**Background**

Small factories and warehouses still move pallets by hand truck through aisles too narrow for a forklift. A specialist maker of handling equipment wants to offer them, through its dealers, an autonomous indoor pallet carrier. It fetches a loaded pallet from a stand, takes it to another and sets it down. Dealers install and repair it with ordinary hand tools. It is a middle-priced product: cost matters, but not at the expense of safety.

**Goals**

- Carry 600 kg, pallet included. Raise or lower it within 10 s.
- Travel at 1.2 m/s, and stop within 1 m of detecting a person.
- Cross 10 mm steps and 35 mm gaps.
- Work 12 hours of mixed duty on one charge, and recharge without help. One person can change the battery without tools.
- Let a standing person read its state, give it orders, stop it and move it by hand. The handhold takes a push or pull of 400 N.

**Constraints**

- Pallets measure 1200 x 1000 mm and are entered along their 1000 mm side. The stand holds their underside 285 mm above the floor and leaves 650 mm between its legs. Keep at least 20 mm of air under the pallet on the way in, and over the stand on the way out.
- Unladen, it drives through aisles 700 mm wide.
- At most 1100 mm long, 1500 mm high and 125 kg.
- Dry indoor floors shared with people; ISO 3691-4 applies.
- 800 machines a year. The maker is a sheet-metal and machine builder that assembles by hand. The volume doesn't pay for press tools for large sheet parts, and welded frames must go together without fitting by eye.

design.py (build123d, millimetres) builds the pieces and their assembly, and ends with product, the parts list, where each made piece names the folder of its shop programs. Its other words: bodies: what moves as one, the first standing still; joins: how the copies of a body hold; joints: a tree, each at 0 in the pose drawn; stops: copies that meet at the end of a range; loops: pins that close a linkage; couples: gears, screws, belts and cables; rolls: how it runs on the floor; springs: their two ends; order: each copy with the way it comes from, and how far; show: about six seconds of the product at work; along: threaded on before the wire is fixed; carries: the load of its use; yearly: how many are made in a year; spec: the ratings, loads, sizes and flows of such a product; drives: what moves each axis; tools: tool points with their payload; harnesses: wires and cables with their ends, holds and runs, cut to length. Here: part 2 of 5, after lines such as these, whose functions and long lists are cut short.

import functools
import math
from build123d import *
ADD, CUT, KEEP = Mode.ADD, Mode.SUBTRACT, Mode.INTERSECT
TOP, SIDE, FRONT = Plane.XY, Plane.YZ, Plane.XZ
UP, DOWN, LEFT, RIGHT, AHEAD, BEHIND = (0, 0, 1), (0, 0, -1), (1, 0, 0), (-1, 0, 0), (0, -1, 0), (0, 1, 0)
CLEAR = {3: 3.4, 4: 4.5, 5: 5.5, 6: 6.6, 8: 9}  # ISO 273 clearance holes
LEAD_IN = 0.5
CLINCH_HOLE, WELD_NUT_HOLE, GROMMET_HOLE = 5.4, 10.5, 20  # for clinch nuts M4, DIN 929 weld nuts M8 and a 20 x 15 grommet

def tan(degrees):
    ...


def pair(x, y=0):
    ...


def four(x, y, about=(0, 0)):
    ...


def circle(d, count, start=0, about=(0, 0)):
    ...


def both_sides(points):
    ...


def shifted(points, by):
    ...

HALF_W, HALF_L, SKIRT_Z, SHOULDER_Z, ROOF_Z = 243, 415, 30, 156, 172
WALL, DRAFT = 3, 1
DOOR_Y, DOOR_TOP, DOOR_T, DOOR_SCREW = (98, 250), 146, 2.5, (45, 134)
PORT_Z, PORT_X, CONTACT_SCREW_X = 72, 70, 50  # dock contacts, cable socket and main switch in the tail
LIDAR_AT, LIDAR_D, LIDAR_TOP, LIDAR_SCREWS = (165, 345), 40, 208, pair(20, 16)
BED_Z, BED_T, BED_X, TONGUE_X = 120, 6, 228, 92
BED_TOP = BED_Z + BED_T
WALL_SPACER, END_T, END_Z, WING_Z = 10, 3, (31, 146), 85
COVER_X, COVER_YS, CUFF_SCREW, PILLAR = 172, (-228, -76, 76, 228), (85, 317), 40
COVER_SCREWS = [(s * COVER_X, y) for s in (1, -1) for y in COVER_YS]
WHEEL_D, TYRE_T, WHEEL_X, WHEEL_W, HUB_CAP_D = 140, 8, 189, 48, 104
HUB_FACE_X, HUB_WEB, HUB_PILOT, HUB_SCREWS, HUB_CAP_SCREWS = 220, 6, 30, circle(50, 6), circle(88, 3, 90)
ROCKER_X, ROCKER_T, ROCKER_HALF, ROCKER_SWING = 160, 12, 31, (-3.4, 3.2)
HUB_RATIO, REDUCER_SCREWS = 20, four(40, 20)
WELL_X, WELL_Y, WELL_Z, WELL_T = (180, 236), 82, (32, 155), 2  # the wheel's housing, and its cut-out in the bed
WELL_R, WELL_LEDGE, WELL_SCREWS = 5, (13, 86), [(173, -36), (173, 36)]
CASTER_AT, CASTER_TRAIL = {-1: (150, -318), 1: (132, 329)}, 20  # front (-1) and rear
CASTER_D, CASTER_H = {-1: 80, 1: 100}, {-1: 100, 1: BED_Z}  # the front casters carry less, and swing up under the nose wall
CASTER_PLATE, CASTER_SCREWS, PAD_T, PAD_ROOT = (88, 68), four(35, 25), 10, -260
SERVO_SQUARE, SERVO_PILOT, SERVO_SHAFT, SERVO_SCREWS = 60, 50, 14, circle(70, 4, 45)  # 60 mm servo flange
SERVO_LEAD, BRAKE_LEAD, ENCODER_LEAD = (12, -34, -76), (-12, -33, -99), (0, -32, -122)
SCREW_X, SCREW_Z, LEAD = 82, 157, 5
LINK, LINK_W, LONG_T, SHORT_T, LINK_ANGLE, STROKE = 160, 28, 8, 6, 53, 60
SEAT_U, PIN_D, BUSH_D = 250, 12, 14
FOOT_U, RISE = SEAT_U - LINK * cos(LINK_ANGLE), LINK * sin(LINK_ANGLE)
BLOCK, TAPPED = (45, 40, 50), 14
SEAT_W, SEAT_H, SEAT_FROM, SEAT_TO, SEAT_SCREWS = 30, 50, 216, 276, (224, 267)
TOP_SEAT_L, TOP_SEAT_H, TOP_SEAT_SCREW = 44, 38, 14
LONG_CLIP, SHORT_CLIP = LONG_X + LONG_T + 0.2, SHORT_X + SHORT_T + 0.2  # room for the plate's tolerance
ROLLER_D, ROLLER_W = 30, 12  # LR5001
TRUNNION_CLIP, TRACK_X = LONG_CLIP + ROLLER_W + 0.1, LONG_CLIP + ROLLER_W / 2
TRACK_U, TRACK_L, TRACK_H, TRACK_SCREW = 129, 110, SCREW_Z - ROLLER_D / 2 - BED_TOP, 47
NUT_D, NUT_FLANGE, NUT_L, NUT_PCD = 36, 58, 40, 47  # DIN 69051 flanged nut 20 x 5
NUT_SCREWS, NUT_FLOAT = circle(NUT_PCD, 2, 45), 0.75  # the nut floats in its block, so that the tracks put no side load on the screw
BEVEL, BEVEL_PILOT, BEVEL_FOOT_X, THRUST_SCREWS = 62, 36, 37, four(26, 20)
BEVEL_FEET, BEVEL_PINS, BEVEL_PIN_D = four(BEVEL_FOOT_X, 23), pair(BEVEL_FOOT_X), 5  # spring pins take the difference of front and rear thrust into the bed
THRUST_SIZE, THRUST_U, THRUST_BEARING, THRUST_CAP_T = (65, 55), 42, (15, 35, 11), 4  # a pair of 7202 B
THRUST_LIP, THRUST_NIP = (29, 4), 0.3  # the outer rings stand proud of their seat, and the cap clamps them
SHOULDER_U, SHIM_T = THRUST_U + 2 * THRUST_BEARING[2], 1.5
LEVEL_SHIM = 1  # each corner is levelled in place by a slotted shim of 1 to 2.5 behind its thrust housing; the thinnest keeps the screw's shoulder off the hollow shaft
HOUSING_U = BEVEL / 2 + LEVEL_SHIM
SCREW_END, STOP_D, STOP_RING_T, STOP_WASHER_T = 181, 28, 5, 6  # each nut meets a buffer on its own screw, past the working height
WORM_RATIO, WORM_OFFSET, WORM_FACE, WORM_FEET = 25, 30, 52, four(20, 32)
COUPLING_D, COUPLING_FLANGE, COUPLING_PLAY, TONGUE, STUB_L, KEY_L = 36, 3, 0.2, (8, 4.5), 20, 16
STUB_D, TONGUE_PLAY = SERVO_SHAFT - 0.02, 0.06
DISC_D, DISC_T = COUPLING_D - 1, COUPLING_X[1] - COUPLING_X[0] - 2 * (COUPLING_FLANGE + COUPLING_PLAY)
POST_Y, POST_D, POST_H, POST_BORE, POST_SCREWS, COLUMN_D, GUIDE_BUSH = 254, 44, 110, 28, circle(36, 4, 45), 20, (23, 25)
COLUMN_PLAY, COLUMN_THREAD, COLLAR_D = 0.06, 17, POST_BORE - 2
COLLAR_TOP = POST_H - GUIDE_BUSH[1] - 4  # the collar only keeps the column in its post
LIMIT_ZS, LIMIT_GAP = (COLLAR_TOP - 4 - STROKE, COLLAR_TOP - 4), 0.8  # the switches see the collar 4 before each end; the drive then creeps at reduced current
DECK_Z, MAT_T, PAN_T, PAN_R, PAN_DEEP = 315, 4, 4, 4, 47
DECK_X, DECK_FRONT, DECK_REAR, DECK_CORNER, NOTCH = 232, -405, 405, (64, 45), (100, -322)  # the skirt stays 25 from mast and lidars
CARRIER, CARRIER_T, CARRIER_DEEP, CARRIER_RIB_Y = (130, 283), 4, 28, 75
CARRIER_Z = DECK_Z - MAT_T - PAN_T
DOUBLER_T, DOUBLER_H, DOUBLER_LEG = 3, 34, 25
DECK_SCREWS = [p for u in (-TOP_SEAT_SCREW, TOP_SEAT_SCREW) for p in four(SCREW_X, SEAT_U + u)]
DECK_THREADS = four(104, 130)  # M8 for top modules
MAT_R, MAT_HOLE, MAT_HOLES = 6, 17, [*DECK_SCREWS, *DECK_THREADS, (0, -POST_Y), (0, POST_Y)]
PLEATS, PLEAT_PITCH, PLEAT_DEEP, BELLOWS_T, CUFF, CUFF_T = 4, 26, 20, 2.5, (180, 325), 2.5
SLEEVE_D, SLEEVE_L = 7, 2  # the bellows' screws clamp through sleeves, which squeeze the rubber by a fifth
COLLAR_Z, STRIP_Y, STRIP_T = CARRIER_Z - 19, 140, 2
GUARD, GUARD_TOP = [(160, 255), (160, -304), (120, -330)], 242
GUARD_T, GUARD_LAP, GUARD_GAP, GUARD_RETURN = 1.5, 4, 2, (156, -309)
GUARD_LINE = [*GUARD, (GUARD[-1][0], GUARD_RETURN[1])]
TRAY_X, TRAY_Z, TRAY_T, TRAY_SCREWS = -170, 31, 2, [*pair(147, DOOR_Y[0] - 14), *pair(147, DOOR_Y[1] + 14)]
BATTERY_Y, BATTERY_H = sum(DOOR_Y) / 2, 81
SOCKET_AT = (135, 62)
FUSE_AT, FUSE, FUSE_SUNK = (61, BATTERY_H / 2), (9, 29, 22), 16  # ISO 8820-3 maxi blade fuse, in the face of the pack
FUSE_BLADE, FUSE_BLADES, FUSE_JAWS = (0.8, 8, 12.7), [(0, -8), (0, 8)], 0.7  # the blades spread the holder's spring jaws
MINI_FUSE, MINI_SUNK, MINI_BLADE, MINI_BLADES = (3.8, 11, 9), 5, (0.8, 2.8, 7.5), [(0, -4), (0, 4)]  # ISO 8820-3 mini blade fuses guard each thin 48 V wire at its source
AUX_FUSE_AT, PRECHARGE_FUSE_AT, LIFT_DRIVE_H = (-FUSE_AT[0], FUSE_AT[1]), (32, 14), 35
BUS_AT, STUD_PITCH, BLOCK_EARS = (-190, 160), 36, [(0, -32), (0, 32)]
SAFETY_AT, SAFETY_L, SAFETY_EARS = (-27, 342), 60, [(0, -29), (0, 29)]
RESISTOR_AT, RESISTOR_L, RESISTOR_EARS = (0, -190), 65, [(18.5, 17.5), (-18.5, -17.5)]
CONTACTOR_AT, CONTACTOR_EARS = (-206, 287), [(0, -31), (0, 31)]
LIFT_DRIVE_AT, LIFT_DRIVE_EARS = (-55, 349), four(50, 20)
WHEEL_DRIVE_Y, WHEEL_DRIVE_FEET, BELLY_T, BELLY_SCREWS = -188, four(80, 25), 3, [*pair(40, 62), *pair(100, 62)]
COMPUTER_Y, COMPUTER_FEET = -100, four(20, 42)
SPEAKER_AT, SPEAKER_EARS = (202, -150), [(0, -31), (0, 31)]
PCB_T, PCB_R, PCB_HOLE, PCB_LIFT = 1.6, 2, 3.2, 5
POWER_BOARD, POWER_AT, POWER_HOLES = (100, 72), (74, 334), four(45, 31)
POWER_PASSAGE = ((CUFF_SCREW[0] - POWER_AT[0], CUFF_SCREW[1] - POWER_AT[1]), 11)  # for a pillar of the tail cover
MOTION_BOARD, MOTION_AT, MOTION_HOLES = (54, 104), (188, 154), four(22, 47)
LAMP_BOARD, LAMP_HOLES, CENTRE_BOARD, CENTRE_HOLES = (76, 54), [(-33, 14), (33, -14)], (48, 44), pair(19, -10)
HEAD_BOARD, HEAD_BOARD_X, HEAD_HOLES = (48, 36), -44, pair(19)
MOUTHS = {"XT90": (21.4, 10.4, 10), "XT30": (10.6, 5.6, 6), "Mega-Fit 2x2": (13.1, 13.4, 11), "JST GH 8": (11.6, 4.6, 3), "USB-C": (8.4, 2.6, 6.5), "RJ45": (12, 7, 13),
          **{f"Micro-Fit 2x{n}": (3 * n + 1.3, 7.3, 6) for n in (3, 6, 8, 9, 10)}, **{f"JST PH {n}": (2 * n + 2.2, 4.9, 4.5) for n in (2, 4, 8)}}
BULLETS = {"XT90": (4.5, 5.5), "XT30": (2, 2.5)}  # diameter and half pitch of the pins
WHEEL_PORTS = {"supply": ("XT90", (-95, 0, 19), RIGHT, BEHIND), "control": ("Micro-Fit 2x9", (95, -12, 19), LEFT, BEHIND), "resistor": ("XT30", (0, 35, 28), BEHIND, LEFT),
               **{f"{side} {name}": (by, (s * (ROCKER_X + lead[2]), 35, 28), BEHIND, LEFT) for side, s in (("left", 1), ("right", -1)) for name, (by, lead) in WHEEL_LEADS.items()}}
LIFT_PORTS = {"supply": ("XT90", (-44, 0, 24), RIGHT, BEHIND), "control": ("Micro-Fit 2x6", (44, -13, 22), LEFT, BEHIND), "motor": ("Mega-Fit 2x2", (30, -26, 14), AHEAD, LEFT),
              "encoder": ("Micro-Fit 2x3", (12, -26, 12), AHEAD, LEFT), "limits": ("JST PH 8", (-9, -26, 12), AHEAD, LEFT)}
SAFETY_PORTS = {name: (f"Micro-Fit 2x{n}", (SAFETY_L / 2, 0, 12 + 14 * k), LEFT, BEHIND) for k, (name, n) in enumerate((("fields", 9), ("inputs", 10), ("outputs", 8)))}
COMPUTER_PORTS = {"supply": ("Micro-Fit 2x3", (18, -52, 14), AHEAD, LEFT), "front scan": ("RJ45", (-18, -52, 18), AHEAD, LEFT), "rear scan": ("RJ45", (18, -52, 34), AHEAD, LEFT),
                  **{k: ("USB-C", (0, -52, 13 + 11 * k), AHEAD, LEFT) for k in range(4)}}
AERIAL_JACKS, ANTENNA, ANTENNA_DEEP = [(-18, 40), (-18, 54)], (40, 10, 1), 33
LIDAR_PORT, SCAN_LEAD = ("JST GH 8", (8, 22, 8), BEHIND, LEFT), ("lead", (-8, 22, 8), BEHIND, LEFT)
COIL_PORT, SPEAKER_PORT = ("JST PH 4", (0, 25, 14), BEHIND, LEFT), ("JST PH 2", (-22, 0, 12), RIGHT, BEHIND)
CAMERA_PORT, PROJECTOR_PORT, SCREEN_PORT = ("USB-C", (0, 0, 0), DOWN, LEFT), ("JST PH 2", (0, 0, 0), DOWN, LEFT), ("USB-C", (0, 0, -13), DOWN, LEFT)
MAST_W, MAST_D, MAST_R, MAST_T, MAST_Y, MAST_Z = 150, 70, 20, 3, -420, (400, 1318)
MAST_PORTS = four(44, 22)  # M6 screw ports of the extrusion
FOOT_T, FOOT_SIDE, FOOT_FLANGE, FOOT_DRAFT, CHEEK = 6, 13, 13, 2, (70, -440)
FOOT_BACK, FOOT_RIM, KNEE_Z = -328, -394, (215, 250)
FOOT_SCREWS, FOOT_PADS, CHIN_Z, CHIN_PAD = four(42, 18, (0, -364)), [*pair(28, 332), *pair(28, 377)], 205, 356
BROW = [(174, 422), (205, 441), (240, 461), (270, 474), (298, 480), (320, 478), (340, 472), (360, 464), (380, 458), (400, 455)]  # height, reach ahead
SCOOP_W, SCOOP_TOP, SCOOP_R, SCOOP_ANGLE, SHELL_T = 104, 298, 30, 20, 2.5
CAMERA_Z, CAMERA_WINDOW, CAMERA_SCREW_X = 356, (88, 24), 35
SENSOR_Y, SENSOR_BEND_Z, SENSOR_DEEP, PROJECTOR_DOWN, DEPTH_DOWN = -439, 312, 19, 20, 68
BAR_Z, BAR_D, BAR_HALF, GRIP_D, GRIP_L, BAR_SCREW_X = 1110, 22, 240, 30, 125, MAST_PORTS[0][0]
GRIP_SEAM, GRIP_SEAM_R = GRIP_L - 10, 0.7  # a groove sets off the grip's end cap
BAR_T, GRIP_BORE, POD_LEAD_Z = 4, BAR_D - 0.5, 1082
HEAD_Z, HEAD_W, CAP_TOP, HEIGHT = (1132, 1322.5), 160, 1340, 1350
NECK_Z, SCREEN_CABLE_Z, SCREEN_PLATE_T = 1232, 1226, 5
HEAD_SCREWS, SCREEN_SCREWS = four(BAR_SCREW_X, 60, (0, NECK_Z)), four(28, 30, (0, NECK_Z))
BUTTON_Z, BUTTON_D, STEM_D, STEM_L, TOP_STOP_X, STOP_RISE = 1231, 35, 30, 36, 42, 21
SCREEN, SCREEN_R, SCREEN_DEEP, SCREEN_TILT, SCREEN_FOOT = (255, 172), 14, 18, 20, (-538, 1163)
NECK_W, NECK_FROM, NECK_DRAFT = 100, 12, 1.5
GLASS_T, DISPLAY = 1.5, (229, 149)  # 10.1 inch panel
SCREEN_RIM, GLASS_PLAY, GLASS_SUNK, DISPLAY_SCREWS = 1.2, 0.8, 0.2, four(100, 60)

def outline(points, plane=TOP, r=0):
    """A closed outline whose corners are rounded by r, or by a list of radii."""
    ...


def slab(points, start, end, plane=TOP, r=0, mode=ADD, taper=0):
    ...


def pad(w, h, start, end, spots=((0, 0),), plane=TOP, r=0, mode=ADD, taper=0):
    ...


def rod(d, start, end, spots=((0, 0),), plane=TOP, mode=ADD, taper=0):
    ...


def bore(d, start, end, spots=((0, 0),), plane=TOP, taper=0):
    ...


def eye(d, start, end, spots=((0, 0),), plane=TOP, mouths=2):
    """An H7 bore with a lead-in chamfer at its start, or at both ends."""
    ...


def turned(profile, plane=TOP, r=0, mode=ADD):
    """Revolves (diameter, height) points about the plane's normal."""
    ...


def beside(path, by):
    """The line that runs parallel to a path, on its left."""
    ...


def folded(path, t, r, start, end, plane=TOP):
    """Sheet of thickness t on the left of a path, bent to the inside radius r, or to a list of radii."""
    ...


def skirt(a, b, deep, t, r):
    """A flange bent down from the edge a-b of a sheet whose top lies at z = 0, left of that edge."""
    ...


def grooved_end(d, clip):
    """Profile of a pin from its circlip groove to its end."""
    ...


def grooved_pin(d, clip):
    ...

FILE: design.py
@functools.cache
def well_form(inset=0.0):
    """The wheel housing's outer form, or the room inside it, which is open to the outside."""
    (near, far), (low, top), half = WELL_X, WELL_Z, WELL_Y + 1 - inset
    knee, back, face = 130 - inset / 2, near + 0.5 + inset, far + inset
    arch = [(half, low), (half - (knee - low) * tan(DRAFT), knee), (50 - inset / 3, top - inset)]
    below, above = ((z - BED_Z) * tan(DRAFT) for z in WELL_Z)
    with BuildPart() as form:
        slab(both_sides(arch), near - 5, far + 5, SIDE, [0, *[20 - inset] * 4, 0])
        slab([(back + below, low), (back + above, top), (face - above, top), (face - below, low)], -WHEEL_D, WHEEL_D, FRONT, mode=KEEP)
        fillet(form.faces().sort_by(Axis.X)[0].edges().sort_by(Axis.Z)[1:], WELL_R - inset)
    return form.part


def make_wheel_housing():
    """Keeps what the tread throws out of the bay; its ledge is screwed to the bed."""
    outer, inner = well_form(), well_form(WELL_T)
    with BuildPart() as housing:
        add(outer)
        pad(WELL_LEDGE[0] + 8, WELL_LEDGE[1], BED_TOP, BED_TOP + WELL_T, [(WELL_X[0] + 4 - WELL_LEDGE[0] / 2, 0)], r=4, taper=DRAFT)
        add(inner, mode=CUT)
        slab(both_sides([(WELL_Y - 24, WELL_Z[0]), (WELL_Y - 28, BED_TOP)]), WELL_X[0] - 5, WELL_X[0] + 5, SIDE, [0, 8, 8, 0], CUT)  # lets the hub reducer in
        bore(CLEAR[4], BED_TOP, BED_TOP + WELL_T, WELL_SCREWS)
    return housing.part


def make_hub_cap():
    with BuildPart() as cap:
        rod(HUB_CAP_D, 0, 2)
        bore(CLEAR[3], 0, 2, HUB_CAP_SCREWS)
    return cap.part


# The lift
def link(length, t, eyes):
    with BuildPart() as bar:
        with BuildSketch():
            with Locations((length / 2, 0)):
                SlotCenterToCenter(length, LINK_W)
        extrude(amount=t)
        eye(BUSH_D, 0, t, [(k * LINK / 2, 0) for k in range(eyes)])  # seats of the ISO 3547 12 x 14 bushes
    return bar.part


def make_long_link():
    return link(LINK, LONG_T, 3)


def make_short_link():
    return link(LINK / 2, SHORT_T, 2)


def make_long_pin():
    return grooved_pin(PIN_D, LONG_CLIP)


def make_short_pin():
    return grooved_pin(PIN_D, SHORT_CLIP)


def make_nut_block():
    """The screw runs along y, the trunnions along x; the nut's flange bears on the -y face."""
    w, long, high = BLOCK
    half = grooved_end(PIN_D, TRUNNION_CLIP)
    with BuildPart() as block:
        Box(w, long, high)
        turned([*[(d, -x) for d, x in half[::-1]], *half], SIDE)
        eye(NUT_D + 2 * NUT_FLOAT, long / 2, -long / 2, plane=FRONT, mouths=1)
        bore(4, -long / 2, TAPPED - long / 2, NUT_SCREWS, ALONG)
    return block.part


def make_bottom_seat():
    """Stands on z = 0 under its pivot; the axle lies toward -y."""
    high, face = SCREW_Z - BED_TOP, SEAT_U - SEAT_FROM
    with BuildPart() as seat:
        pad(SEAT_W, SEAT_H, SEAT_U - SEAT_TO, face, [(0, SEAT_H / 2)], FRONT)
        eye(PIN_D, -SEAT_W / 2, SEAT_W / 2, [(0, high)], SIDE)
        bore(6, 0, TAPPED, [(0, u - SEAT_U) for u in SEAT_SCREWS])
        bore(8, 0, TAPPED)  # ISO 8752 spring pin
        bore(6, high, SEAT_H)  # rest pad
    return seat.part


def make_top_seat():
    """Hangs from z = 0."""
    with BuildPart() as seat:
        slab(both_sides([(12, -TOP_SEAT_H), (TOP_SEAT_L / 2, -22), (TOP_SEAT_L / 2, 0)]), -BLOCK[0] / 2, BLOCK[0] / 2, SIDE, [3, 6, 0, 0, 6, 3])
        eye(PIN_D, -BLOCK[0] / 2, BLOCK[0] / 2, [(0, SCREW_Z + RISE - CARRIER_Z + CARRIER_T)], SIDE)
        bore(6, -TAPPED, 0, [(0, -TOP_SEAT_SCREW), (0, TOP_SEAT_SCREW)])
    return seat.part


def make_track():
    with BuildPart() as track:
        pad(ROLLER_W, TRACK_L, 0, TRACK_H)
        bore(CLEAR[5], 0, TRACK_H, [(0, -TRACK_SCREW), (0, TRACK_SCREW)])
    return track.part


def make_thrust_housing():
    """Its pilot faces the bevel gearbox at z = 0."""
    seat, end, (lip, thick) = THRUST_U - HOUSING_U, SHOULDER_U - THRUST_NIP - HOUSING_U, THRUST_LIP
    with BuildPart() as housing:
        pad(*THRUST_SIZE, 0, end)
        bore(lip, 0, end)
        eye(THRUST_BEARING[1], end, seat, mouths=1)
        eye(BEVEL_PILOT, 0, seat - thick, mouths=1)
        bore(CLEAR[5], 0, end, THRUST_SCREWS)
    return housing.part


def make_level_shim():
    """Drops over the gearbox's pilot, between the housing's screws; its tab points to -y."""
    half = THRUST_SIZE[1] / 2
    with BuildPart() as shim:
        slab(both_sides([(8, -half - 10), (8, -half), (23, -half), (23, half)]), 0, LEVEL_SHIM, r=2)
        bore(BEVEL_PILOT + 0.5, 0, LEVEL_SHIM)
        pad(BEVEL_PILOT + 0.5, 2 * half, 0, LEVEL_SHIM, [(0, half)], mode=CUT)
    return shim.part


def make_stop_washer():
    return ring(CLEAR[8], STOP_D, STOP_WASHER_T)


def make_thrust_cap():
    with BuildPart() as cap:
        pad(THRUST_SIZE[0] + 2, THRUST_SIZE[1], 0, THRUST_CAP_T, r=6)
        bore(THRUST_LIP[0], 0, THRUST_CAP_T)
        bore(CLEAR[5], 0, THRUST_CAP_T, THRUST_SCREWS)
    return cap.part


def keyway(w, long, floor, top, spots, plane=FRONT):
    """DIN 6885 seat of a key that lies along z."""
    with BuildSketch(plane.offset(floor)) as sketch:
        with Locations(*[(0, z) for z in spots]):
            SlotOverall(long, w, rotation=90)
    extrude(sketch.sketch, top - floor, mode=CUT)


def make_coupling_hub():
    """Its keyed stub lies in a gearbox's hollow shaft below z = 0; the tongue runs along y."""
    top = COUPLING_FLANGE + TONGUE[1]
    with BuildPart() as hub:
        turned([(0, -STUB_L), (STUB_D - 2 * LEAD_IN, -STUB_L), (STUB_D, LEAD_IN - STUB_L), (STUB_D, 0), (COUPLING_D, 0), (COUPLING_D, top), (0, top)])
        pad(COUPLING_D, COUPLING_D, COUPLING_FLANGE, top, pair((COUPLING_D + TONGUE[0] - TONGUE_PLAY) / 2), mode=CUT)
        keyway(5, KEY_L, SERVO_SHAFT / 2 - 3, SERVO_SHAFT, [-STUB_L / 2])
    return hub.part


def make_coupling_disc():
    """The upper slot runs along y, the lower along x."""
    w, deep = TONGUE
    with BuildPart() as disc:
        rod(DISC_D, 0, DISC_T)
        pad(w, COUPLING_D, DISC_T - deep, DISC_T, mode=CUT)
        pad(COUPLING_D, w, 0, deep, mode=CUT)
    return disc.part


def make_guide_post():
    seat, d = POST_H - GUIDE_BUSH[1], GUIDE_BUSH[0]
    with BuildPart() as post:
        turned([(POST_BORE, 0), (POST_D, 0), (POST_D, POST_H - 2), (POST_D - 4, POST_H), (d + 1, POST_H), (d, POST_H - 0.5), (d, seat), (POST_BORE, seat)])
        bore(5, 0, TAPPED, POST_SCREWS)
        bore(8, 0, POST_D, [(0, z) for z in LIMIT_ZS], FRONT)  # M8 x 1 for the limit switches
    return post.part


def make_guide_column():
    """The top of its collar lies at z = 0."""
    top, d = CARRIER_Z - CARRIER_T - (BED_TOP + COLLAR_TOP), COLUMN_D - COLUMN_PLAY
    with BuildPart() as column:
        turned([(0, -8), (COLLAR_D, -8), (COLLAR_D, 0), (d, 0), (d, top - 1), (d - 2, top), (0, top)])
        bore(8, top - COLUMN_THREAD, top)
    return column.part


# The deck
def make_deck_carrier():
    """Its top lies at z = 0."""
    x, y = (half - 2 * CARRIER_T for half in CARRIER)
    corners = [(x, -y), (x, y), (-x, y), (-x, -y)]
    with BuildPart() as carrier:
        slab(corners, -CARRIER_T, 0)
        for a, b in zip(corners, corners[1:] + corners[:1]):
            skirt(a, b, CARRIER_DEEP, CARRIER_T, CARRIER_T)
        pad(170, 128, -CARRIER_T, 0, [(0, k * 2 * CARRIER_RIB_Y) for k in (-1, 0, 1)], r=20, mode=CUT)
        bore(CLEAR[6], -CARRIER_T, 0, DECK_SCREWS)
        bore(CLEAR[8], -CARRIER_T, 0, [(0, -POST_Y), (0, POST_Y)])
        bore(WELD_NUT_HOLE, -CARRIER_T, 0, DECK_THREADS)
        bore(4, -CARRIER[1], CARRIER[1], pair(CUFF_SCREW[0], COLLAR_Z - CARRIER_Z), FRONT)
        bore(4, -CARRIER[0], CARRIER[0], [p for s in (1, -1) for p in pair(STRIP_Y + s * CUFF_SCREW[0], COLLAR_Z - CARRIER_Z)], SIDE)
    return carrier.part


def make_carrier_rib():
    half = CARRIER[0] - CARRIER_T - 0.2
    with BuildPart() as rib:
        slab(both_sides([(half, -22), (half, -6), (half - 6, 0)]), 0, CARRIER_T)
    return rib.part


def deck_outline(inset):
    (cx, cy), x = DECK_CORNER, DECK_X
    side = beside([(NOTCH[0], DECK_FRONT), (x - cx, DECK_FRONT), (x, DECK_FRONT + cy), (x, DECK_REAR - cy), (x - cx, DECK_REAR), (0, DECK_REAR)], inset)[:-1]
    return both_sides([NOTCH, *side])


def make_deck_pan():
    """Its top lies at z = 0."""
    corners = deck_outline(PAN_T + PAN_R)
    with BuildPart() as pan:
        slab(corners, -PAN_T, 0, r=[6, *[0] * (len(corners) - 2), 6])
        for a, b in zip(corners[1:-2], corners[2:-1]):
            skirt(a, b, PAN_DEEP, PAN_T, PAN_R)
        bore(CLEAR[6], -PAN_T, 0, DECK_SCREWS)
        bore(CLEAR[8], -PAN_T, 0, DECK_THREADS)
        bore(MAT_HOLE, -PAN_T, 0, [(0, -POST_Y), (0, POST_Y)])
    return pan.part


def make_deck_doubler():
    """Ties the three skirts that meet at a corner of the deck."""
    x, y = DECK_CORNER
    with BuildPart() as doubler:
        folded(beside([(0, -y - DOUBLER_LEG), (0, -y), (-x, 0), (-x - DOUBLER_LEG, 0)], PAN_T), DOUBLER_T, DOUBLER_T, -DOUBLER_H / 2, DOUBLER_H / 2)
    return doubler.part


def make_notch_cheek():
    """Hangs from z = 0 beside the mast's notch, and shuts the room under the deck from the skirt to the bellows."""
    front, low = DECK_FRONT + PAN_T, PAN_T - PAN_DEEP
    with BuildPart() as cheek:
        slab([(front, low), (GUARD_RETURN[1], low), (GUARD_RETURN[1], 0), (front + PAN_R, 0), (front, -PAN_R)], 0, DOUBLER_T, r=[0, 4, 0, 0, 0])
    return cheek.part


def make_deck_mat():
    with BuildPart() as mat:
        slab(deck_outline(PAN_T + PAN_R), 0, MAT_T, r=MAT_R)
        bore(MAT_HOLE, 0, MAT_T, MAT_HOLES)
    return mat.part


@functools.cache
def pleated(out=0.0):
    """The room inside the bellows, or the form that lies so far outside it."""
    rows = [(ROOF_Z, 0), *[(ROOF_Z + CUFF_T + 1 + k * PLEAT_PITCH / 2, PLEAT_DEEP * (k % 2)) for k in range(2 * PLEATS + 1)], (COLLAR_Z + 10, 0)]
    with BuildPart() as form:
        for z, swell in rows:
            with BuildSketch(TOP.offset(z)):
                RectangleRounded(2 * (CARRIER[0] + swell + out), 2 * (CARRIER[1] + swell + out), 6 + swell + out)
        loft(ruled=True)
    return form.part


def make_bellows():
    outer, inner = pleated(BELLOWS_T), pleated()
    with BuildPart() as bellows:
        add(outer)
        pad(2 * CUFF[0], 2 * CUFF[1], ROOF_Z, ROOF_Z + CUFF_T, r=48)
        add(inner, mode=CUT)
        bore(SLEEVE_D, ROOF_Z, ROOF_Z + CUFF_T, COVER_SCREWS + four(*CUFF_SCREW))
        bore(SLEEVE_D, -CUFF[1], CUFF[1], pair(CUFF_SCREW[0], COLLAR_Z), FRONT)
        bore(SLEEVE_D, -CUFF[0], CUFF[0], [p for s in (1, -1) for p in pair(STRIP_Y + s * CUFF_SCREW[0], COLLAR_Z)], SIDE)
    return bellows.part


def make_clamp_strip():
    with BuildPart() as strip:
        pad(2 * CUFF_SCREW[0] + 16, 14, 0, STRIP_T, r=3)
        bore(CLEAR[4], 0, STRIP_T, pair(CUFF_SCREW[0]))
    return strip.part


def make_lower_guard():
    """Its foot lies on z = 0. Both ends turn in to the bellows, and shut off the room under the upper guard."""
    x, high = GUARD[0][0] + GUARD_GAP, GUARD_TOP - ROOF_Z - SLEEVE_L
    line = [(GUARD_RETURN[0], GUARD[0][1]), *GUARD_LINE]
    with BuildPart() as guard:
        folded(beside(line, GUARD_GAP), GUARD_T, 2, 5, high)
        folded([(x, 10), (x, 0), (CUFF[0], 0)], GUARD_T, 2, -GUARD[0][1], GUARD[0][1], FRONT)
        bore(CLEAR[4], 0, GUARD_T, [(COVER_X, y) for y in COVER_YS])
    return guard.part


def make_upper_guard():
    """Hangs from z = 0, and slides close behind the lower guard and its return, so that no finger can lie across the edge of either."""
    with BuildPart() as guard:
        folded(GUARD_LINE[::-1], GUARD_T, 2, GUARD_TOP - GUARD_LAP - CARRIER_Z, 0)
    return guard.part


# The mast
def half_section(z, way, reach, inset, draft, past=0):
    """The front (way -1) or rear half of the mast's outline at height z, out to y = reach; it narrows by the draft from the mast's middle, and starts so far past it."""
    half = MAST_W / 2 - inset
    points = [(half + past * tan(draft), MAST_Y - way * past), (half - abs(reach - MAST_Y) * tan(draft), reach)]
    return outline(both_sides(points), TOP.offset(z), [0, MAST_R - inset, MAST_R - inset, 0])


def foot_rim(y):
    """All that lies between y and the line on which the foot and the sensor cover meet."""
    low, high = BED_TOP - 60, MAST_Z[0] + 60
    return [(FOOT_RIM, low), (FOOT_RIM, KNEE_Z[0]), (MAST_Y, KNEE_Z[1] - 8), (MAST_Y, high), (y, high), (y, low)]


@functools.cache
def foot_form(inset=0, stock=0):
    back, drop = MAST_Y + MAST_D / 2, inset * 0.55
    rows = [(BED_TOP - stock, FOOT_BACK), (KNEE_Z[0] - drop, FOOT_BACK), (KNEE_Z[1] - drop, back), (MAST_Z[0] + stock, back)]
    with BuildPart() as form:
        loft([half_section(z, 1, y - inset, FOOT_SIDE if inset else 0, FOOT_DRAFT, 25) for z, y in rows], ruled=True)
        if inset:
            lean, floor, roof = 100 * tan(DRAFT), BED_TOP + FOOT_FLANGE, MAST_Z[0] - FOOT_FLANGE
            slab([(MAST_Y - 100, floor - lean), (MAST_Y + 100, floor + lean), (MAST_Y + 100, roof - lean), (MAST_Y - 100, roof + lean)], -MAST_W, MAST_W, SIDE, mode=KEEP)
            fillet([e for e in form.edges() if e.bounding_box().size.Z < 3 and e.center().Y > MAST_Y and not KNEE_Z[0] - 10 < e.center().Z < KNEE_Z[1]], 1.5)
    return form.part


def foot_notch():
    """The cables' way through the upper flange."""
    with BuildPart() as notch:
        slab(both_sides([(33, -460), (30, -392)]), MAST_Z[0] - FOOT_FLANGE - 3, MAST_Z[0] + 10, r=[0, 6, 6, 0])
    return notch.part


def foot_cheeks():
    """The side walls run on ahead inside the sensor cover, and carry the front of the upper flange."""
    x, y = CHEEK
    with BuildPart() as cheeks:
        slab(both_sides([CHEEK, (x + 50 * tan(FOOT_DRAFT), y + 50)]), KNEE_Z[0], MAST_Z[0] - 2)
        slab([(FOOT_RIM + 2, KNEE_Z[0]), (y, KNEE_Z[1] + 12), (y, MAST_Z[0]), (MAST_Y + 5, MAST_Z[0]), (MAST_Y + 5, KNEE_Z[1])], -MAST_W, MAST_W, SIDE, mode=KEEP)
    return cheeks.part


def foot_casting(stock=0):
    """A channel, open to the front, with a flange at each end; stock stands on both flanges."""
    outer, inner, cheeks, notch = foot_form(0, stock), foot_form(FOOT_T), foot_cheeks(), foot_notch()
    back, roof = -MAST_Y - MAST_D / 2, MAST_Z[0] - FOOT_FLANGE
    with BuildPart() as ears:
        extrude(half_section(roof, -1, MAST_Y - MAST_D / 2 + 3, 3.5, FOOT_DRAFT), FOOT_FLANGE + stock)
        slab([(MAST_Y, roof), (MAST_Y - 50, roof), (MAST_Y - 50, roof + 50 * tan(DRAFT))], -MAST_W, MAST_W, SIDE, mode=CUT)
    with BuildPart() as foot:
        add(outer)
        slab(foot_rim(-500), -MAST_W, MAST_W, SIDE, mode=CUT)
        add(cheeks)
        add(inner, mode=CUT)
        add(ears.part)
        rod(11, back + 5, -SENSOR_Y - 2 - PILLAR, FOOT_PADS, FRONT, taper=3)
        rod(13, 5 - FOOT_BACK, CHIN_PAD, [(0, CHIN_Z)], FRONT, taper=3)
        pad(100, 24, -FOOT_BACK, FOOT_T + 1 - FOOT_BACK, [(0, 155)], FRONT, 10, CUT, 3)  # cables from the base
        add(notch, mode=CUT)
    return foot.part


def make_mast_foot():
    casting, seat = foot_casting(), -SENSOR_Y - 2 - PILLAR
    with BuildPart() as foot:
        add(casting)
        bore(8, BED_TOP, BED_TOP + FOOT_FLANGE + 3, FOOT_SCREWS)
        bore(CLEAR[6], MAST_Z[0] - FOOT_FLANGE - 2, MAST_Z[0], shifted(MAST_PORTS, (0, MAST_Y)))
        bore(4, seat - 8, seat, FOOT_PADS, FRONT)
        bore(4, CHIN_PAD - 8, CHIN_PAD, [(0, CHIN_Z)], FRONT)
    return foot.part


def sensor_face(out=0.0):
    """The slanted leg of the sensor bracket: origin at its bend, y up the slope, normal ahead and down."""
    return Plane(Pos(0, SENSOR_Y, SENSOR_BEND_Z) * Rot(90 + SCOOP_ANGLE, 0, 0)).offset(out)


@functools.cache
def brow_form(inset=0.0):
    """The sensor cover's outer form with its scoop and wells, or the room inside it."""
    seat = -SENSOR_Y + 15 + SHELL_T
    low, high, lean = BROW[0][0] + inset, BROW[-1][0] - 0.3, 110 * tan(0.6)
    with BuildPart() as scoop:
        pad(SCOOP_W + 2 * inset, 200 + 2 * inset, 490, 395, [(0, SCOOP_TOP - 100)], FRONT, SCOOP_R + inset, taper=2)
        split(bisect_by=sensor_face(SENSOR_DEEP + SHELL_T - inset))
    with BuildPart() as form:
        loft([half_section(z, -1, 1.1 * inset - reach, inset, DRAFT, 30) for z, reach in BROW])
        chin = [(-390, low), (-500, low + lean)]
        slab([*chin, (-500, high + 1 if inset else high - lean), (-390, high + 1 if inset else high)], -MAST_W, MAST_W, SIDE, mode=KEEP)
        add(scoop.part, mode=CUT)
        w, h = (size + 2 * inset for size in CAMERA_WINDOW)
        pad(w, h, seat - inset, 490, [(0, CAMERA_Z)], FRONT, h / 2 - 0.5, CUT, -3)
        bore(10 + 2 * inset, CHIN_PAD + 60 + SHELL_T - inset, 440, [(0, CHIN_Z)], FRONT, -2)
    return form.part


def make_sensor_cover():
    outer, inner, floor = brow_form(), brow_form(SHELL_T), sensor_face(SENSOR_DEEP + 1)
    with BuildPart() as cover:
        add(outer)
        add(inner, mode=CUT)
        slab(shifted(foot_rim(-300), (-0.4, 0)), -MAST_W, MAST_W, SIDE, mode=CUT)
        pad(54, 15, 450, 460, [(0, CAMERA_Z)], FRONT, 6, CUT)
        bore(CLEAR[4], 410, 460, [*pair(CAMERA_SCREW_X, CAMERA_Z), (0, CHIN_Z)], FRONT)
        bore(14, 440, 460, [(0, floor.from_local_coords((0, -PROJECTOR_DOWN)).Z)], FRONT)
        pad(54, 16, 420, 450, [(0, floor.from_local_coords((0, -DEPTH_DOWN)).Z)], FRONT, 6, CUT)
    return cover.part


def make_sensor_bracket():
    leg = sensor_face()
    tip = leg.from_local_coords((0, -DEPTH_DOWN - 14))
    with BuildPart() as bracket:
        folded([(SENSOR_Y, 385), (SENSOR_Y, SENSOR_BEND_Z), (tip.Y, tip.Z)], 2, 2, -42, 42, SIDE)
        pad(16, 20, 430, 445, pair(42, 385), FRONT, 3, CUT)  # room for the mast's screws
        upright = FRONT.offset(-SENSOR_Y)
        bore(CLEAR[4], -2, 0, FOOT_PADS, upright)
        bore(CLINCH_HOLE, -2, 0, pair(CAMERA_SCREW_X, CAMERA_Z), upright)
        for plane, y, x in ((upright, CAMERA_Z, 22), (leg, -PROJECTOR_DOWN, 14), (leg, -DEPTH_DOWN, 22)):
            bore(CLEAR[3], -2, 0, pair(x, y), plane)
            pad(18, 12, -2, 0, [(0, y)], plane, 3, CUT)
    return bracket.part

def mast_section():
    with BuildSketch() as section:
        RectangleRounded(MAST_W, MAST_D, MAST_R)
        RectangleRounded(MAST_W - 2 * MAST_T, MAST_D - 2 * MAST_T, MAST_R - MAST_T, mode=CUT)
        for x, y in MAST_PORTS:  # the rear ribs reach the handlebar, which is screwed against them
            near, far = BAR_D / 2 if y > 0 else 17.5, MAST_D / 2 - 0.5
            with Locations((x, math.copysign(near + far, y) / 2)):
                RectangleRounded(10, far - near, 2)
    return section.sketch


def make_mast():
    """Its axis is z, and its heights are those above the floor."""
    with BuildPart() as mast:
        extrude(TOP.offset(MAST_Z[0]) * mast_section(), MAST_Z[1] - MAST_Z[0])
        bore(5, *MAST_Z, MAST_PORTS)
        bore(6, MAST_Z[0], MAST_Z[0] + 22, MAST_PORTS)
        for side in (1, -1):
            bore(BAR_D + 0.25, side * (MAST_W / 2 - MAST_R), side * MAST_W, [(0, BAR_Z)], SIDE)
        bore(20.25, -MAST_W, MAST_W, [(0, BUTTON_Z)], SIDE)
        bore(10, 0, MAST_W, [(0, POD_LEAD_Z)], SIDE)
        bore(4, -MAST_D, -MAST_PORTS[1][1], HEAD_SCREWS, FRONT)
        bore(CLEAR[4], 0, MAST_D, SCREEN_SCREWS, FRONT)
        bore(10, -MAST_D, 0, SCREEN_SCREWS, FRONT)  # the screen's screws and their key pass the rear wall
        bore(GROMMET_HOLE, 0, MAST_D, [(0, SCREEN_CABLE_Z)], FRONT)
        bore(CLEAR[4], -MAST_D, 0, pair(BAR_SCREW_X, BAR_Z), FRONT)
    return mast.part


def make_handlebar():
    with BuildPart() as bar:
        rod(BAR_D, 4 - BAR_HALF, BAR_HALF - 4, plane=SIDE)
        bore(BAR_D - 2 * BAR_T, -BAR_HALF, BAR_HALF, plane=SIDE)
        bore(4, -BAR_D, 0, pair(BAR_SCREW_X), FRONT)
    return bar.part


def make_grip():
    with BuildPart() as grip:
        turned([(GRIP_BORE, 0), (GRIP_D + 4, 0), (GRIP_D + 4, 3), (GRIP_D, 6), (GRIP_D, GRIP_L), (0, GRIP_L), (0, GRIP_L - 4), (GRIP_BORE, GRIP_L - 4)], r=[0, 0, 1, 2, 6, 0, 0, 0])
        with Locations((0, 0, GRIP_SEAM)):
            Torus(GRIP_D / 2 + 0.2, GRIP_SEAM_R, mode=CUT)
    return grip.part


def make_bar_sleeve():
    long = BAR_HALF - GRIP_L - MAST_W / 2
    with BuildPart() as sleeve:
        turned([(GRIP_BORE, 0), (GRIP_D + 6, 0), (GRIP_D + 1, 14), (GRIP_D + 1, long), (GRIP_BORE, long)], r=[0, 0, 20, 0, 0])
    return sleeve.part


def make_button_stem():
    """Its shoulder bears on the mast at z = 0: M20 x 1 outside, M16 x 1 inside."""
    with BuildPart() as stem:
        turned([(15, -9), (18.6, -9), (20, -8.3), (20, -2), (18.4, -2), (18.4, 0), (STEM_D, 0), (STEM_D, STEM_L - 1), (STEM_D - 2, STEM_L), (16, STEM_L), (16, STEM_L - 14), (15, STEM_L - 14)])
    return stem.part


@functools.cache
def head_form(half_w, reach, r, low, high):
    """A rounded block ahead of the mast's middle, drafted toward -y on all four sides."""
    lean = reach * tan(DRAFT)
    with BuildPart() as form:
        slab(both_sides([(half_w - lean, -reach), (half_w, 0)]), low, high, r=[r, 0, 0, r])
        slab([(0, low), (0, high), (-reach, high - 0.6 * lean), (-reach, low + 0.6 * lean)], -half_w, half_w, SIDE, mode=KEEP)
    return form.part


def head_outside():
    return head_form(HEAD_W / 2, MAST_D / 2 + SHELL_T, MAST_R + SHELL_T, *HEAD_Z)


def head_shell(front):
    outer = head_outside()
    inner = head_form(HEAD_W / 2 - SHELL_T, MAST_D / 2, MAST_R, HEAD_Z[0] + SHELL_T, MAST_Z[1] + 2.2)
    passage = head_form(MAST_W / 2 + 0.7, MAST_D / 2, MAST_R, HEAD_Z[0] - 5, HEAD_Z[1] + 5)
    with BuildPart() as shell:
        add(outer)
        add(inner, mode=CUT)
        add(passage, mode=CUT)
        bore(31, -HEAD_W, HEAD_W, [(0, BUTTON_Z)], SIDE)
        bore(CLEAR[4], 0, MAST_D, SCREEN_SCREWS if front else HEAD_SCREWS, FRONT)
        if front:
            bore(26, 0, MAST_D, [(0, SCREEN_CABLE_Z)], FRONT)
    return shell.part


def make_head_front():
    return head_shell(True)


def make_head_back():
    return head_shell(False)


SCREEN_AT = Pos(0, *SCREEN_FOOT) * Rot(90 - SCREEN_TILT, 0, 0) * Pos(0, SCREEN[1] / 2, 0)
NECK_FACE = Plane(SCREEN_AT.inverse() * Location(FRONT.offset(MAST_D / 2 + SHELL_T - MAST_Y)))


@functools.cache
def screen_form(inset=0.0):
    """The screen's housing below z = 0, with the neck that stands on the head."""
    w, h, r = SCREEN[0] - 2 * inset, SCREEN[1] - 2 * inset, SCREEN_R - inset
    with BuildPart() as form:
        for z, less in ((0, 0), (0.4 * inset - 10, 0.3), (inset - SCREEN_DEEP, 8.3 - 0.6 * inset)):
            with BuildSketch(TOP.offset(z)):
                RectangleRounded(w - 2 * less, h - 2 * less, r - less)
        loft(ruled=True)
        pad(NECK_W - 2 * inset, 92 - 2 * inset, -NECK_FROM, -90, [(0, 7)], r=12 - inset, taper=NECK_DRAFT)
        split(bisect_by=NECK_FACE.offset(inset))
    return form.part


def make_screen_shell():
    outer, inner = screen_form(), screen_form(WALL)
    middle = NECK_FACE.offset(WALL / 2)
    with BuildPart() as shell:
        add(outer)
        add(inner, mode=CUT)
        pad(SCREEN[0] - 2 * SCREEN_RIM, SCREEN[1] - 2 * SCREEN_RIM, -GLASS_T - 3 * GLASS_SUNK, 0, r=SCREEN_R - SCREEN_RIM, mode=CUT)
        bore(5.2, -SCREEN_DEEP, 0, DISPLAY_SCREWS)
        for d, spots in ((5.2, SCREEN_SCREWS), (26, [(0, SCREEN_CABLE_Z)])):
            bore(d, -90, -SCREEN_DEEP, [tuple(middle.from_local_coords(p))[:2] for p in spots])
    return shell.part


def make_screen_plate():
    """Clamps the floor of the screen's neck against the head."""
    with BuildPart() as plate:
        pad(72, 72, 0, SCREEN_PLATE_T, r=8)
        pad(40, 44, 0, SCREEN_PLATE_T, r=10, mode=CUT)
        bore(4, 0, SCREEN_PLATE_T, shifted(SCREEN_SCREWS, (0, -NECK_Z)))
    return plate.part


@functools.cache
def cap_form(inset=0.0):
    high, well = CAP_TOP - MAST_Z[1], HEIGHT - STOP_RISE - MAST_Z[1]
    with BuildPart() as form:
        pad(MAST_W - 2 * inset, MAST_D - 0.4 - 2 * inset, 0, high - inset, r=MAST_R - inset, taper=3)
        fillet(form.edges().group_by(Axis.Z)[-1], 7 - inset)
        bore(34 + 2 * inset, well - inset, high, [(TOP_STOP_X, 0)], taper=-8)
    return form.part


def make_light_cap():
    """Translucent; stands on the mast at z = 0, where the head shells close over its two ears."""
    outer, inner, roof = cap_form(), cap_form(SHELL_T), CAP_TOP - MAST_Z[1] - SHELL_T
    bosses = shifted(HEAD_HOLES, (HEAD_BOARD_X, 0))
    with BuildPart() as cap:
        add(outer)
        pad(MAST_W + 4.2, 26, 0, 2)
        add(inner, mode=CUT)
        rod(6, roof + 1, 9, bosses, taper=DRAFT)
        bore(2.4, 9, roof, bosses, taper=0.5)
        bore(16.2, 5, roof + SHELL_T, [(0, 0), (TOP_STOP_X, 0)])
    return cap.part


# Circuit boards, bare
def board(size, holes, passage=None, passage_d=0):
    with BuildPart() as pcb:
        pad(*size, 0, PCB_T, r=PCB_R)
        bore(PCB_HOLE, 0, PCB_T, holes)
        if passage:
            bore(passage_d, 0, PCB_T, [passage])
    return pcb.part


def make_power_board():
    return board(POWER_BOARD, POWER_HOLES, *POWER_PASSAGE)


def make_motion_board():
    return board(MOTION_BOARD, MOTION_HOLES)


def make_lamp_board():
    return board(LAMP_BOARD, LAMP_HOLES)


def make_centre_board():
    return board(CENTRE_BOARD, CENTRE_HOLES)


def make_head_board():
    return board(HEAD_BOARD, HEAD_HOLES)


def sockets(*ports):
    for by, spot, out, row in ports:
        w, h, deep = MOUTHS[by]
        pad(w, h, -deep, 0, plane=Plane(spot, x_dir=row, z_dir=out), mode=CUT)
        if by in BULLETS:
            rod(BULLETS[by][0], -deep, 0, pair(BULLETS[by][1]), Plane(spot, x_dir=row, z_dir=out))


# Bought drive units. The servo's flange lies at z = 0, and its shaft points to +z.
def servo_section(start, end):
    pad(SERVO_SQUARE, SERVO_SQUARE, start, end)
    pad(20, 20, start, end, four(SERVO_SQUARE / 2, SERVO_SQUARE / 2), r=4.5, mode=CUT)


def make_servo_stator():
    with BuildPart() as stator:
        servo_section(-85, -7)
        pad(SERVO_SQUARE, SERVO_SQUARE, -7, 0, r=4)
        rod(SERVO_PILOT - 0.03, 0, 3)
        rod(13, 0, -SERVO_LEAD[1], [SERVO_LEAD[::2]], FRONT)
        bore(CLEAR[5], -7, 0, SERVO_SCREWS)
        turned([(0, -85), (31, -85), (31, -12), (SERVO_SHAFT + 0.06, -12), (SERVO_SHAFT + 0.06, 3), (0, 3)], mode=CUT)
    return stator.part


def make_servo_brake():
    with BuildPart() as brake:
        servo_section(-113, -85)
        rod(7, 0, -BRAKE_LEAD[1], [BRAKE_LEAD[::2]], FRONT)
        turned([(0, -113), (45, -113), (45, -106), (12.06, -106), (12.06, -85), (0, -85)], mode=CUT)
    return brake.part


def make_servo_encoder():
    with BuildPart() as encoder:
        rod(54, -130, -113)
        chamfer(encoder.edges().sort_by(Axis.Z)[0], 2)
        rod(9, 0, -ENCODER_LEAD[1], [ENCODER_LEAD[::2]], FRONT)
        bore(32, -124, -113)
    return encoder.part


def make_servo_rotor():
    """Shaft with magnets, brake disc and code disc."""
    with BuildPart() as rotor:
        for d, start, end in ((SERVO_SHAFT, -14, 30), (30, -84.5, -12.5), (12, -112, -84), (44, -111, -107), (6, -122, -111), (30, -121, -119)):
            rod(d, start, end)
        keyway(5, KEY_L, SERVO_SHAFT / 2 - 3, SERVO_SHAFT, [19])
    return rotor.part


def keyed_bore(d, start, end, plane=TOP):
    """A bore with its DIN 6885 keyway toward the plane's -y."""
    w, over = (5, 2.3) if d > 12 else (4, 1.8)
    bore(d, start, end, plane=plane)
    pad(w, d / 2 + over, start, end, [(0, -(d / 2 + over) / 2)], plane, mode=CUT)


HUB_REACH = HUB_FACE_X - ROCKER_X - ROCKER_T  # from the hub reducer's flange at z = 0 to its output face


def make_hub_reducer():
    with BuildPart() as case:
        pad(96, 2 * ROCKER_HALF, 0, 10, r=10)
        rod(78, 2, HUB_REACH - 4)
        rod(SERVO_PILOT - 0.03, -6, 0)
        turned([(0, -6), (24.06, -6), (24.06, 3.9), (33, 3.9), (33, 12), (70, 12), (70, 36), (64.06, 36), (64.06, HUB_REACH), (0, HUB_REACH)], mode=CUT)
        bore(6, 0, 10, REDUCER_SCREWS)
    return case.part


def make_hub_sun():
    with BuildPart() as sun:
        rod(24, -5, 21)
        rod(32, 4, 12)
        rod(12, 21, 33)
        keyed_bore(SERVO_SHAFT, -5, 19)
    return sun.part


def make_hub_carrier():
    with BuildPart() as carrier:
        turned([(25, 12.2), (69, 12.2), (69, 35.8), (64, 35.8), (64, HUB_REACH), (HUB_PILOT - 0.03, HUB_REACH), (HUB_PILOT - 0.03, HUB_REACH + 4), (0, HUB_REACH + 4), (0, 33.2),
                (13, 33.2), (13, 21.2), (25, 21.2)])
        bore(6, HUB_REACH - 13, HUB_REACH, HUB_SCREWS)
    return carrier.part


CROSS = Plane((0, 0, 0), x_dir=AHEAD, z_dir=LEFT)  # along the cross shaft, keyway up
ALONG = Plane((0, 0, 0), x_dir=LEFT, z_dir=BEHIND)  # along a screw or the worm, keyway up
WORM = Plane((0, 0, WORM_OFFSET), x_dir=RIGHT, z_dir=AHEAD)


def make_worm_gearbox():
    foot = BED_TOP - SCREW_Z
    with BuildPart() as case:
        pad(84, 80, -31, 31, [(0, foot + 40)], SIDE, 6)
        pad(SERVO_SQUARE, SERVO_SQUARE, -WORM_FACE, -40, plane=WORM, r=4)
        turned([(0, -31), (24.06, -31), (24.06, -10), (48, -10), (48, 10), (24.06, 10), (24.06, 31), (0, 31)], CROSS, mode=CUT)
        turned([(0, -WORM_FACE), (SERVO_PILOT, -WORM_FACE), (SERVO_PILOT, 4 - WORM_FACE), (24.06, 4 - WORM_FACE), (24.06, -42.1), (31, -42.1), (31, -33.9), (24.06, -33.9), (24.06, -18.8), (16, -18.8), (16, 36.2), (0, 36.2)], WORM, mode=CUT)
        bore(5, -WORM_FACE, 12 - WORM_FACE, SERVO_SCREWS, WORM)
        bore(6, foot, foot + 13, WORM_FEET)
    return case.part


def make_worm():
    with BuildPart() as worm:
        rod(24, 5 - WORM_FACE, -19, plane=WORM)
        rod(30, -42, -34, plane=WORM)
        rod(15, -19, 36, plane=WORM)
        keyed_bore(SERVO_SHAFT, -WORM_FACE, -21, WORM)
    return worm.part


def make_worm_wheel():
    with BuildPart() as wheel:
        rod(24, -32, 32, plane=CROSS)
        rod(44, -9.8, 9.8, plane=CROSS)
        keyed_bore(SERVO_SHAFT, -32, 32, CROSS)
    return wheel.part


def make_bevel_gearbox():
    """The input comes from -x, and the hollow output runs along y."""
    half = BEVEL / 2
    with BuildPart() as case:
        pad(BEVEL, BEVEL, -half, half, plane=ALONG, r=4)
        pad(85, BEVEL, -half, 10 - half, r=4)
        rod(BEVEL_PILOT - 0.03, -half - 5, half + 5, plane=ALONG)
        Box(40, 40, 40, mode=CUT)
        bore(20.06, -40, 40, plane=ALONG)
        bore(24.06, -half, 0, plane=CROSS)
        bore(CLEAR[5], -half, 10 - half, BEVEL_FEET)
        bore(BEVEL_PIN_D, -half, 10 - half, BEVEL_PINS)  # ISO 8752 spring pins
        for end in (1, -1):
            bore(27, end * half, end * (half + 5), plane=ALONG)
            bore(5, end * half, end * (half - 10.5), THRUST_SCREWS, ALONG)
    return case.part


def make_bevel_pinion():
    with BuildPart() as pinion:
        turned([(0, -32), (28, -32), (28, -31.1), (24, -31.1), (24, -19.8), (37, -19.8), (37, -19), (23, -12), (0, -12)], CROSS)
        keyed_bore(SERVO_SHAFT, -32, -12, CROSS)
    return pinion.part


def make_bevel_wheel():
    with BuildPart() as wheel:
        turned([(0, -33), (20, -33), (20, 12), (23, 12), (37, 19), (37, 19.8), (20, 19.8), (20, 33), (0, 33)], ALONG)
        keyed_bore(12, -33, 33, ALONG)
    return wheel.part


def make_ball_screw():
    """Its heights are distances from the axle: drive end, M15 x 1 and thrust journal, thread. Only the thrust bearings locate it."""
    shoulder = SHOULDER_U + SHIM_T
    with BuildPart() as screw:
        for d, start, end in ((11.92, 4, 33.5), (THRUST_BEARING[0], 33.5, shoulder), (20, shoulder, SCREW_END)):
            rod(d, start, end)
        keyway(4, 20, 3.5, 7, [18])
        bore(8, SCREW_END - TAPPED, SCREW_END)
    return screw.part


def make_ball_nut():
    with BuildPart() as nut:
        rod(NUT_FLANGE, -10, 0)
        pad(44, NUT_FLANGE, -10, 0, mode=KEEP)
        rod(NUT_D - 0.03, 0, NUT_L)
        bore(20, -10, NUT_L)
        bore(CLEAR[6], -10, 0, circle(NUT_PCD, 4, 45) + circle(NUT_PCD, 2, 90))
    return nut.part


def caster_plate(end):
    top = CASTER_H[end]
    with BuildPart() as plate:
        pad(*CASTER_PLATE, top - 6, top, r=9)
        rod(48, top - 14, top - 6)
        bore(CLEAR[8], top - 6, top, CASTER_SCREWS)
    return plate.part


def caster_fork(end):
    top, axle = CASTER_H[end], CASTER_D[end] / 2
    with BuildPart() as fork:
        rod(64, top - 18, top - 7)
        slab([(-26, top - 17), (CASTER_TRAIL - 14, axle - 14), (CASTER_TRAIL + 16, axle - 14), (30, top - 17)], -5, 5, SIDE, [0, 10, 10, 0])
        bore(48.06, top - 14.05, top)
        bore(12.06, -5, 5, [(CASTER_TRAIL, axle)], SIDE)
    return fork.part


def caster_wheels(end):
    tread = CASTER_D[end]
    with BuildPart() as wheels:
        half = [(12, 5.1), (24, 5.1), (24, 6), (tread, 6), (tread, 25), (tread - 22, 25), (tread - 24, 22), (22, 22), (20, 25), (0, 25)]
        radii = [0, 0, 0, 2, 3, 0, 0, 0, 0, 0]
        turned([*[(d, -x) for d, x in half[::-1]], *half], SIDE, radii[::-1] + radii)
    return wheels.part


def make_caster_plate():
    return caster_plate(1)


def make_caster_fork():
    return caster_fork(1)


def make_caster_wheels():
    return caster_wheels(1)


def make_front_caster_plate():
    return caster_plate(-1)


def make_front_caster_fork():
    return caster_fork(-1)


def make_front_caster_wheels():
    return caster_wheels(-1)


# Bought electrics
def mini_holder(spot, face):
    pad(*MINI_FUSE[:2], -MINI_SUNK, 0, [spot], face, 1, CUT)
    pad(FUSE_JAWS, MINI_BLADE[1], -MINI_SUNK - MINI_BLADE[2], 0, shifted(MINI_BLADES, spot), face, mode=CUT)


def make_battery():
    """Drawn about its middle line, with its floor at z = 0; the tab at its outer end is screwed to the frame."""
    floor = TRAY_Z + TRAY_T
    with BuildPart() as pack:
        pad(DOOR_Y[1] - DOOR_Y[0] - 2, BATTERY_H, TRAY_X + 5, BED_X + 3, [(0, BATTERY_H / 2)], SIDE, 5)
        chamfer(pack.edges().group_by(Axis.X)[0], 3)
        pad(2 * DOOR_SCREW[0] + 20, 40, BED_X, BED_X + 3, [(0, DOOR_SCREW[1] - floor - 12)], SIDE, 5)
        bore(CLEAR[4], BED_X, BED_X + 3, pair(DOOR_SCREW[0], DOOR_SCREW[1] - floor), SIDE)
        pad(96, 44, BED_X - 22, BED_X + 3, [(0, BATTERY_H / 2)], SIDE, 8, CUT)
        pad(96, 10, BED_X - 3, BED_X + 3, [(0, BATTERY_H / 2 + 8)], SIDE)  # handle
        pad(*FUSE[:2], BED_X + 3 - FUSE_SUNK, BED_X + 3, [FUSE_AT], SIDE, 1, CUT)
        pad(FUSE_JAWS, FUSE_BLADE[1], BED_X + 3 - FUSE_SUNK - FUSE_BLADE[2], BED_X, shifted(FUSE_BLADES, FUSE_AT), SIDE, mode=CUT)
        mini_holder(AUX_FUSE_AT, SIDE.offset(BED_X + 3))
        pad(37, 19, TRAY_X, TRAY_X + 16, [(SOCKET_AT[0] - BATTERY_Y, SOCKET_AT[1] - floor)], SIDE, 2, CUT)
        rod(4, TRAY_X + 6, TRAY_X + 16, shifted(pair(12), (SOCKET_AT[0] - BATTERY_Y, SOCKET_AT[1] - floor)), SIDE)  # main pins
    return pack.part


def make_battery_socket():
    with BuildPart() as socket:
        pad(60, 22, 0, 3, r=3)
        pad(36, 18, -16, 8, r=2)
        chamfer(socket.edges().group_by(Axis.Z)[0], 1.5)
        bore(CLEAR[4], 0, 3, pair(25))
        bore(4, -16, -6, pair(12))
    return socket.part


def stud(spots, z):
    """M5 terminal studs with their nuts; ring terminals lie under the nuts."""
    rod(5, z, z + 10, spots)
    with BuildSketch(TOP.offset(z + 4)) as nuts:
        with Locations(*spots):
            RegularPolygon(4, 6, major_radius=False)
    extrude(nuts.sketch, 4)


def blade_fuse(body, blade, spots):
    with BuildPart() as fuse:
        pad(*body[:2], 0, body[2], r=1)
        pad(*blade[:2], -blade[2], 0, spots)
    return fuse.part


def make_main_fuse():
    return blade_fuse(FUSE, FUSE_BLADE, FUSE_BLADES)


def make_auxiliary_fuse():
    return blade_fuse(MINI_FUSE, MINI_BLADE, MINI_BLADES)


def make_precharge_fuse():
    return blade_fuse(MINI_FUSE, MINI_BLADE, MINI_BLADES)


def make_return_bus():
    with BuildPart() as block:
        pad(16, STUD_PITCH + 18, 0, 14, r=3)
        pad(12, 74, 0, 3, r=3)
        bore(CLEAR[4], 0, 3, BLOCK_EARS)
        stud([(0, -STUD_PITCH / 2), (0, STUD_PITCH / 2)], 14)
        pad(12, 16, 14, 15, r=1)
    return block.part


def make_safety_controller():
    with BuildPart() as unit:
        pad(SAFETY_L, 70, 0, 3, r=3)
        pad(SAFETY_L, 46, 3, 48, r=3)
        bore(CLEAR[4], 0, 3, SAFETY_EARS)
        sockets(*SAFETY_PORTS.values())
    return unit.part


def make_brake_resistor():
    with BuildPart() as resistor:
        pad(47, RESISTOR_L, 0, 3, r=2)
        pad(26, RESISTOR_L, 3, 24)
        pad(2, RESISTOR_L, 21, 24, [(x, 0) for x in range(-8, 9, 4)], mode=CUT)
        bore(CLEAR[4], 0, 3, RESISTOR_EARS)
    return resistor.part


def make_contactor():
    with BuildPart() as contactor:
        pad(38, 50, 0, 24, r=5)
        pad(14, 72, 0, 3, r=4)
        pad(30, 2, 24, 34)
        bore(CLEAR[4], 0, 3, CONTACTOR_EARS)
        stud([(0, -14), (0, 14)], 24)
        sockets(COIL_PORT)
    return contactor.part


def make_lift_drive():
    with BuildPart() as drive:
        pad(110, 12, 0, 3, [(0, y) for _, y in LIFT_DRIVE_EARS[:2]], r=3)
        pad(88, 52, 3, LIFT_DRIVE_H, r=3)
        pad(3, 52, LIFT_DRIVE_H - 3, LIFT_DRIVE_H, [(x, 0) for x in range(-36, 21, 8)], mode=CUT)
        mini_holder(PRECHARGE_FUSE_AT, TOP.offset(LIFT_DRIVE_H))
        bore(CLEAR[4], 0, 3, LIFT_DRIVE_EARS)
        sockets(*LIFT_PORTS.values())
    return drive.part


def make_wheel_drive():
    with BuildPart() as drive:
        pad(190, 70, 0, 42, r=4)
        pad(4, 70, 37, 42, [(x, 0) for x in range(-80, 81, 10)], mode=CUT)
        bore(4, 0, 9, WHEEL_DRIVE_FEET)
        sockets(*WHEEL_PORTS.values())
    return drive.part


def make_computer():
    with BuildPart() as computer:
        pad(60, 104, 0, 68, r=4)
        pad(3, 104, 60, 68, [(x, 0) for x in range(-24, 25, 6)], mode=CUT)
        bore(4, 0, 9, COMPUTER_FEET)
        rod(8, 50, 54, AERIAL_JACKS, FRONT)
        sockets(*COMPUTER_PORTS.values())
    return computer.part


def make_antenna():
    with BuildPart() as antenna:
        pad(*ANTENNA[:2], 0, ANTENNA[2], r=1)
        rod(2, 0, ANTENNA[2] + 1.2)  # U.FL socket
    return antenna.part


def make_speaker():
    with BuildPart() as speaker:
        pad(44, 50, 0, 24, r=6)
        pad(14, 72, 0, 3, r=4)
        turned([(0, 21), (12, 19), (36, 24), (0, 24)], mode=CUT)
        bore(CLEAR[4], 0, 3, SPEAKER_EARS)
        sockets(SPEAKER_PORT)
    return speaker.part


def make_dock_contacts():
    with BuildPart() as block:
        pad(2 * CONTACT_SCREW_X + 12, 22, 0, 3, r=3)
        pad(2 * CONTACT_SCREW_X - 12, 22, 3, 9, r=3)
        pad(36, 16, 9, 11, pair(22), r=2)
        rod(15, -6, 0, pair(22))
        rod(5, -16, -6, pair(22))
        rod(9, -14, -10, pair(22))
        bore(CLEAR[4], 0, 3, pair(CONTACT_SCREW_X))
    return block.part


def make_lidar():
    high = LIDAR_TOP - END_Z[1] - END_T
    with BuildPart() as lidar:
        pad(50, 44, 0, 17, r=5)
        turned([(0, 17), (LIDAR_D + 2, 17), (LIDAR_D + 2, 27), (LIDAR_D, 28), (LIDAR_D - 3, high), (0, high)], r=[0, 0, 0, 0, 7, 0])
        bore(CLEAR[3], 0, 17, LIDAR_SCREWS)
        sockets(LIDAR_PORT)
    return lidar.part


def make_depth_camera():
    with BuildPart() as camera:
        pad(58, 20, 0, 14.5, r=6)
        pad(52, 13, 14.5, 18, r=5.5)
        bore(8, 17, 18, [(-18, 0), (0, 0), (18, 0)])
        bore(3, 0, 7, pair(22))
        sockets(CAMERA_PORT)
    return camera.part


def make_projector():
    with BuildPart() as projector:
        pad(36, 18, 0, 8, r=4)
        rod(16, 8, SENSOR_DEEP - 1)
        bore(3, 0, 7, pair(14))
        sockets(PROJECTOR_PORT)
    return projector.part


def make_projector_lens():
    with BuildPart() as lens:
        turned([(0, 0), (11, 0), (11, 5), (0, 5)], r=[0, 0, 3, 0])
    return lens.part
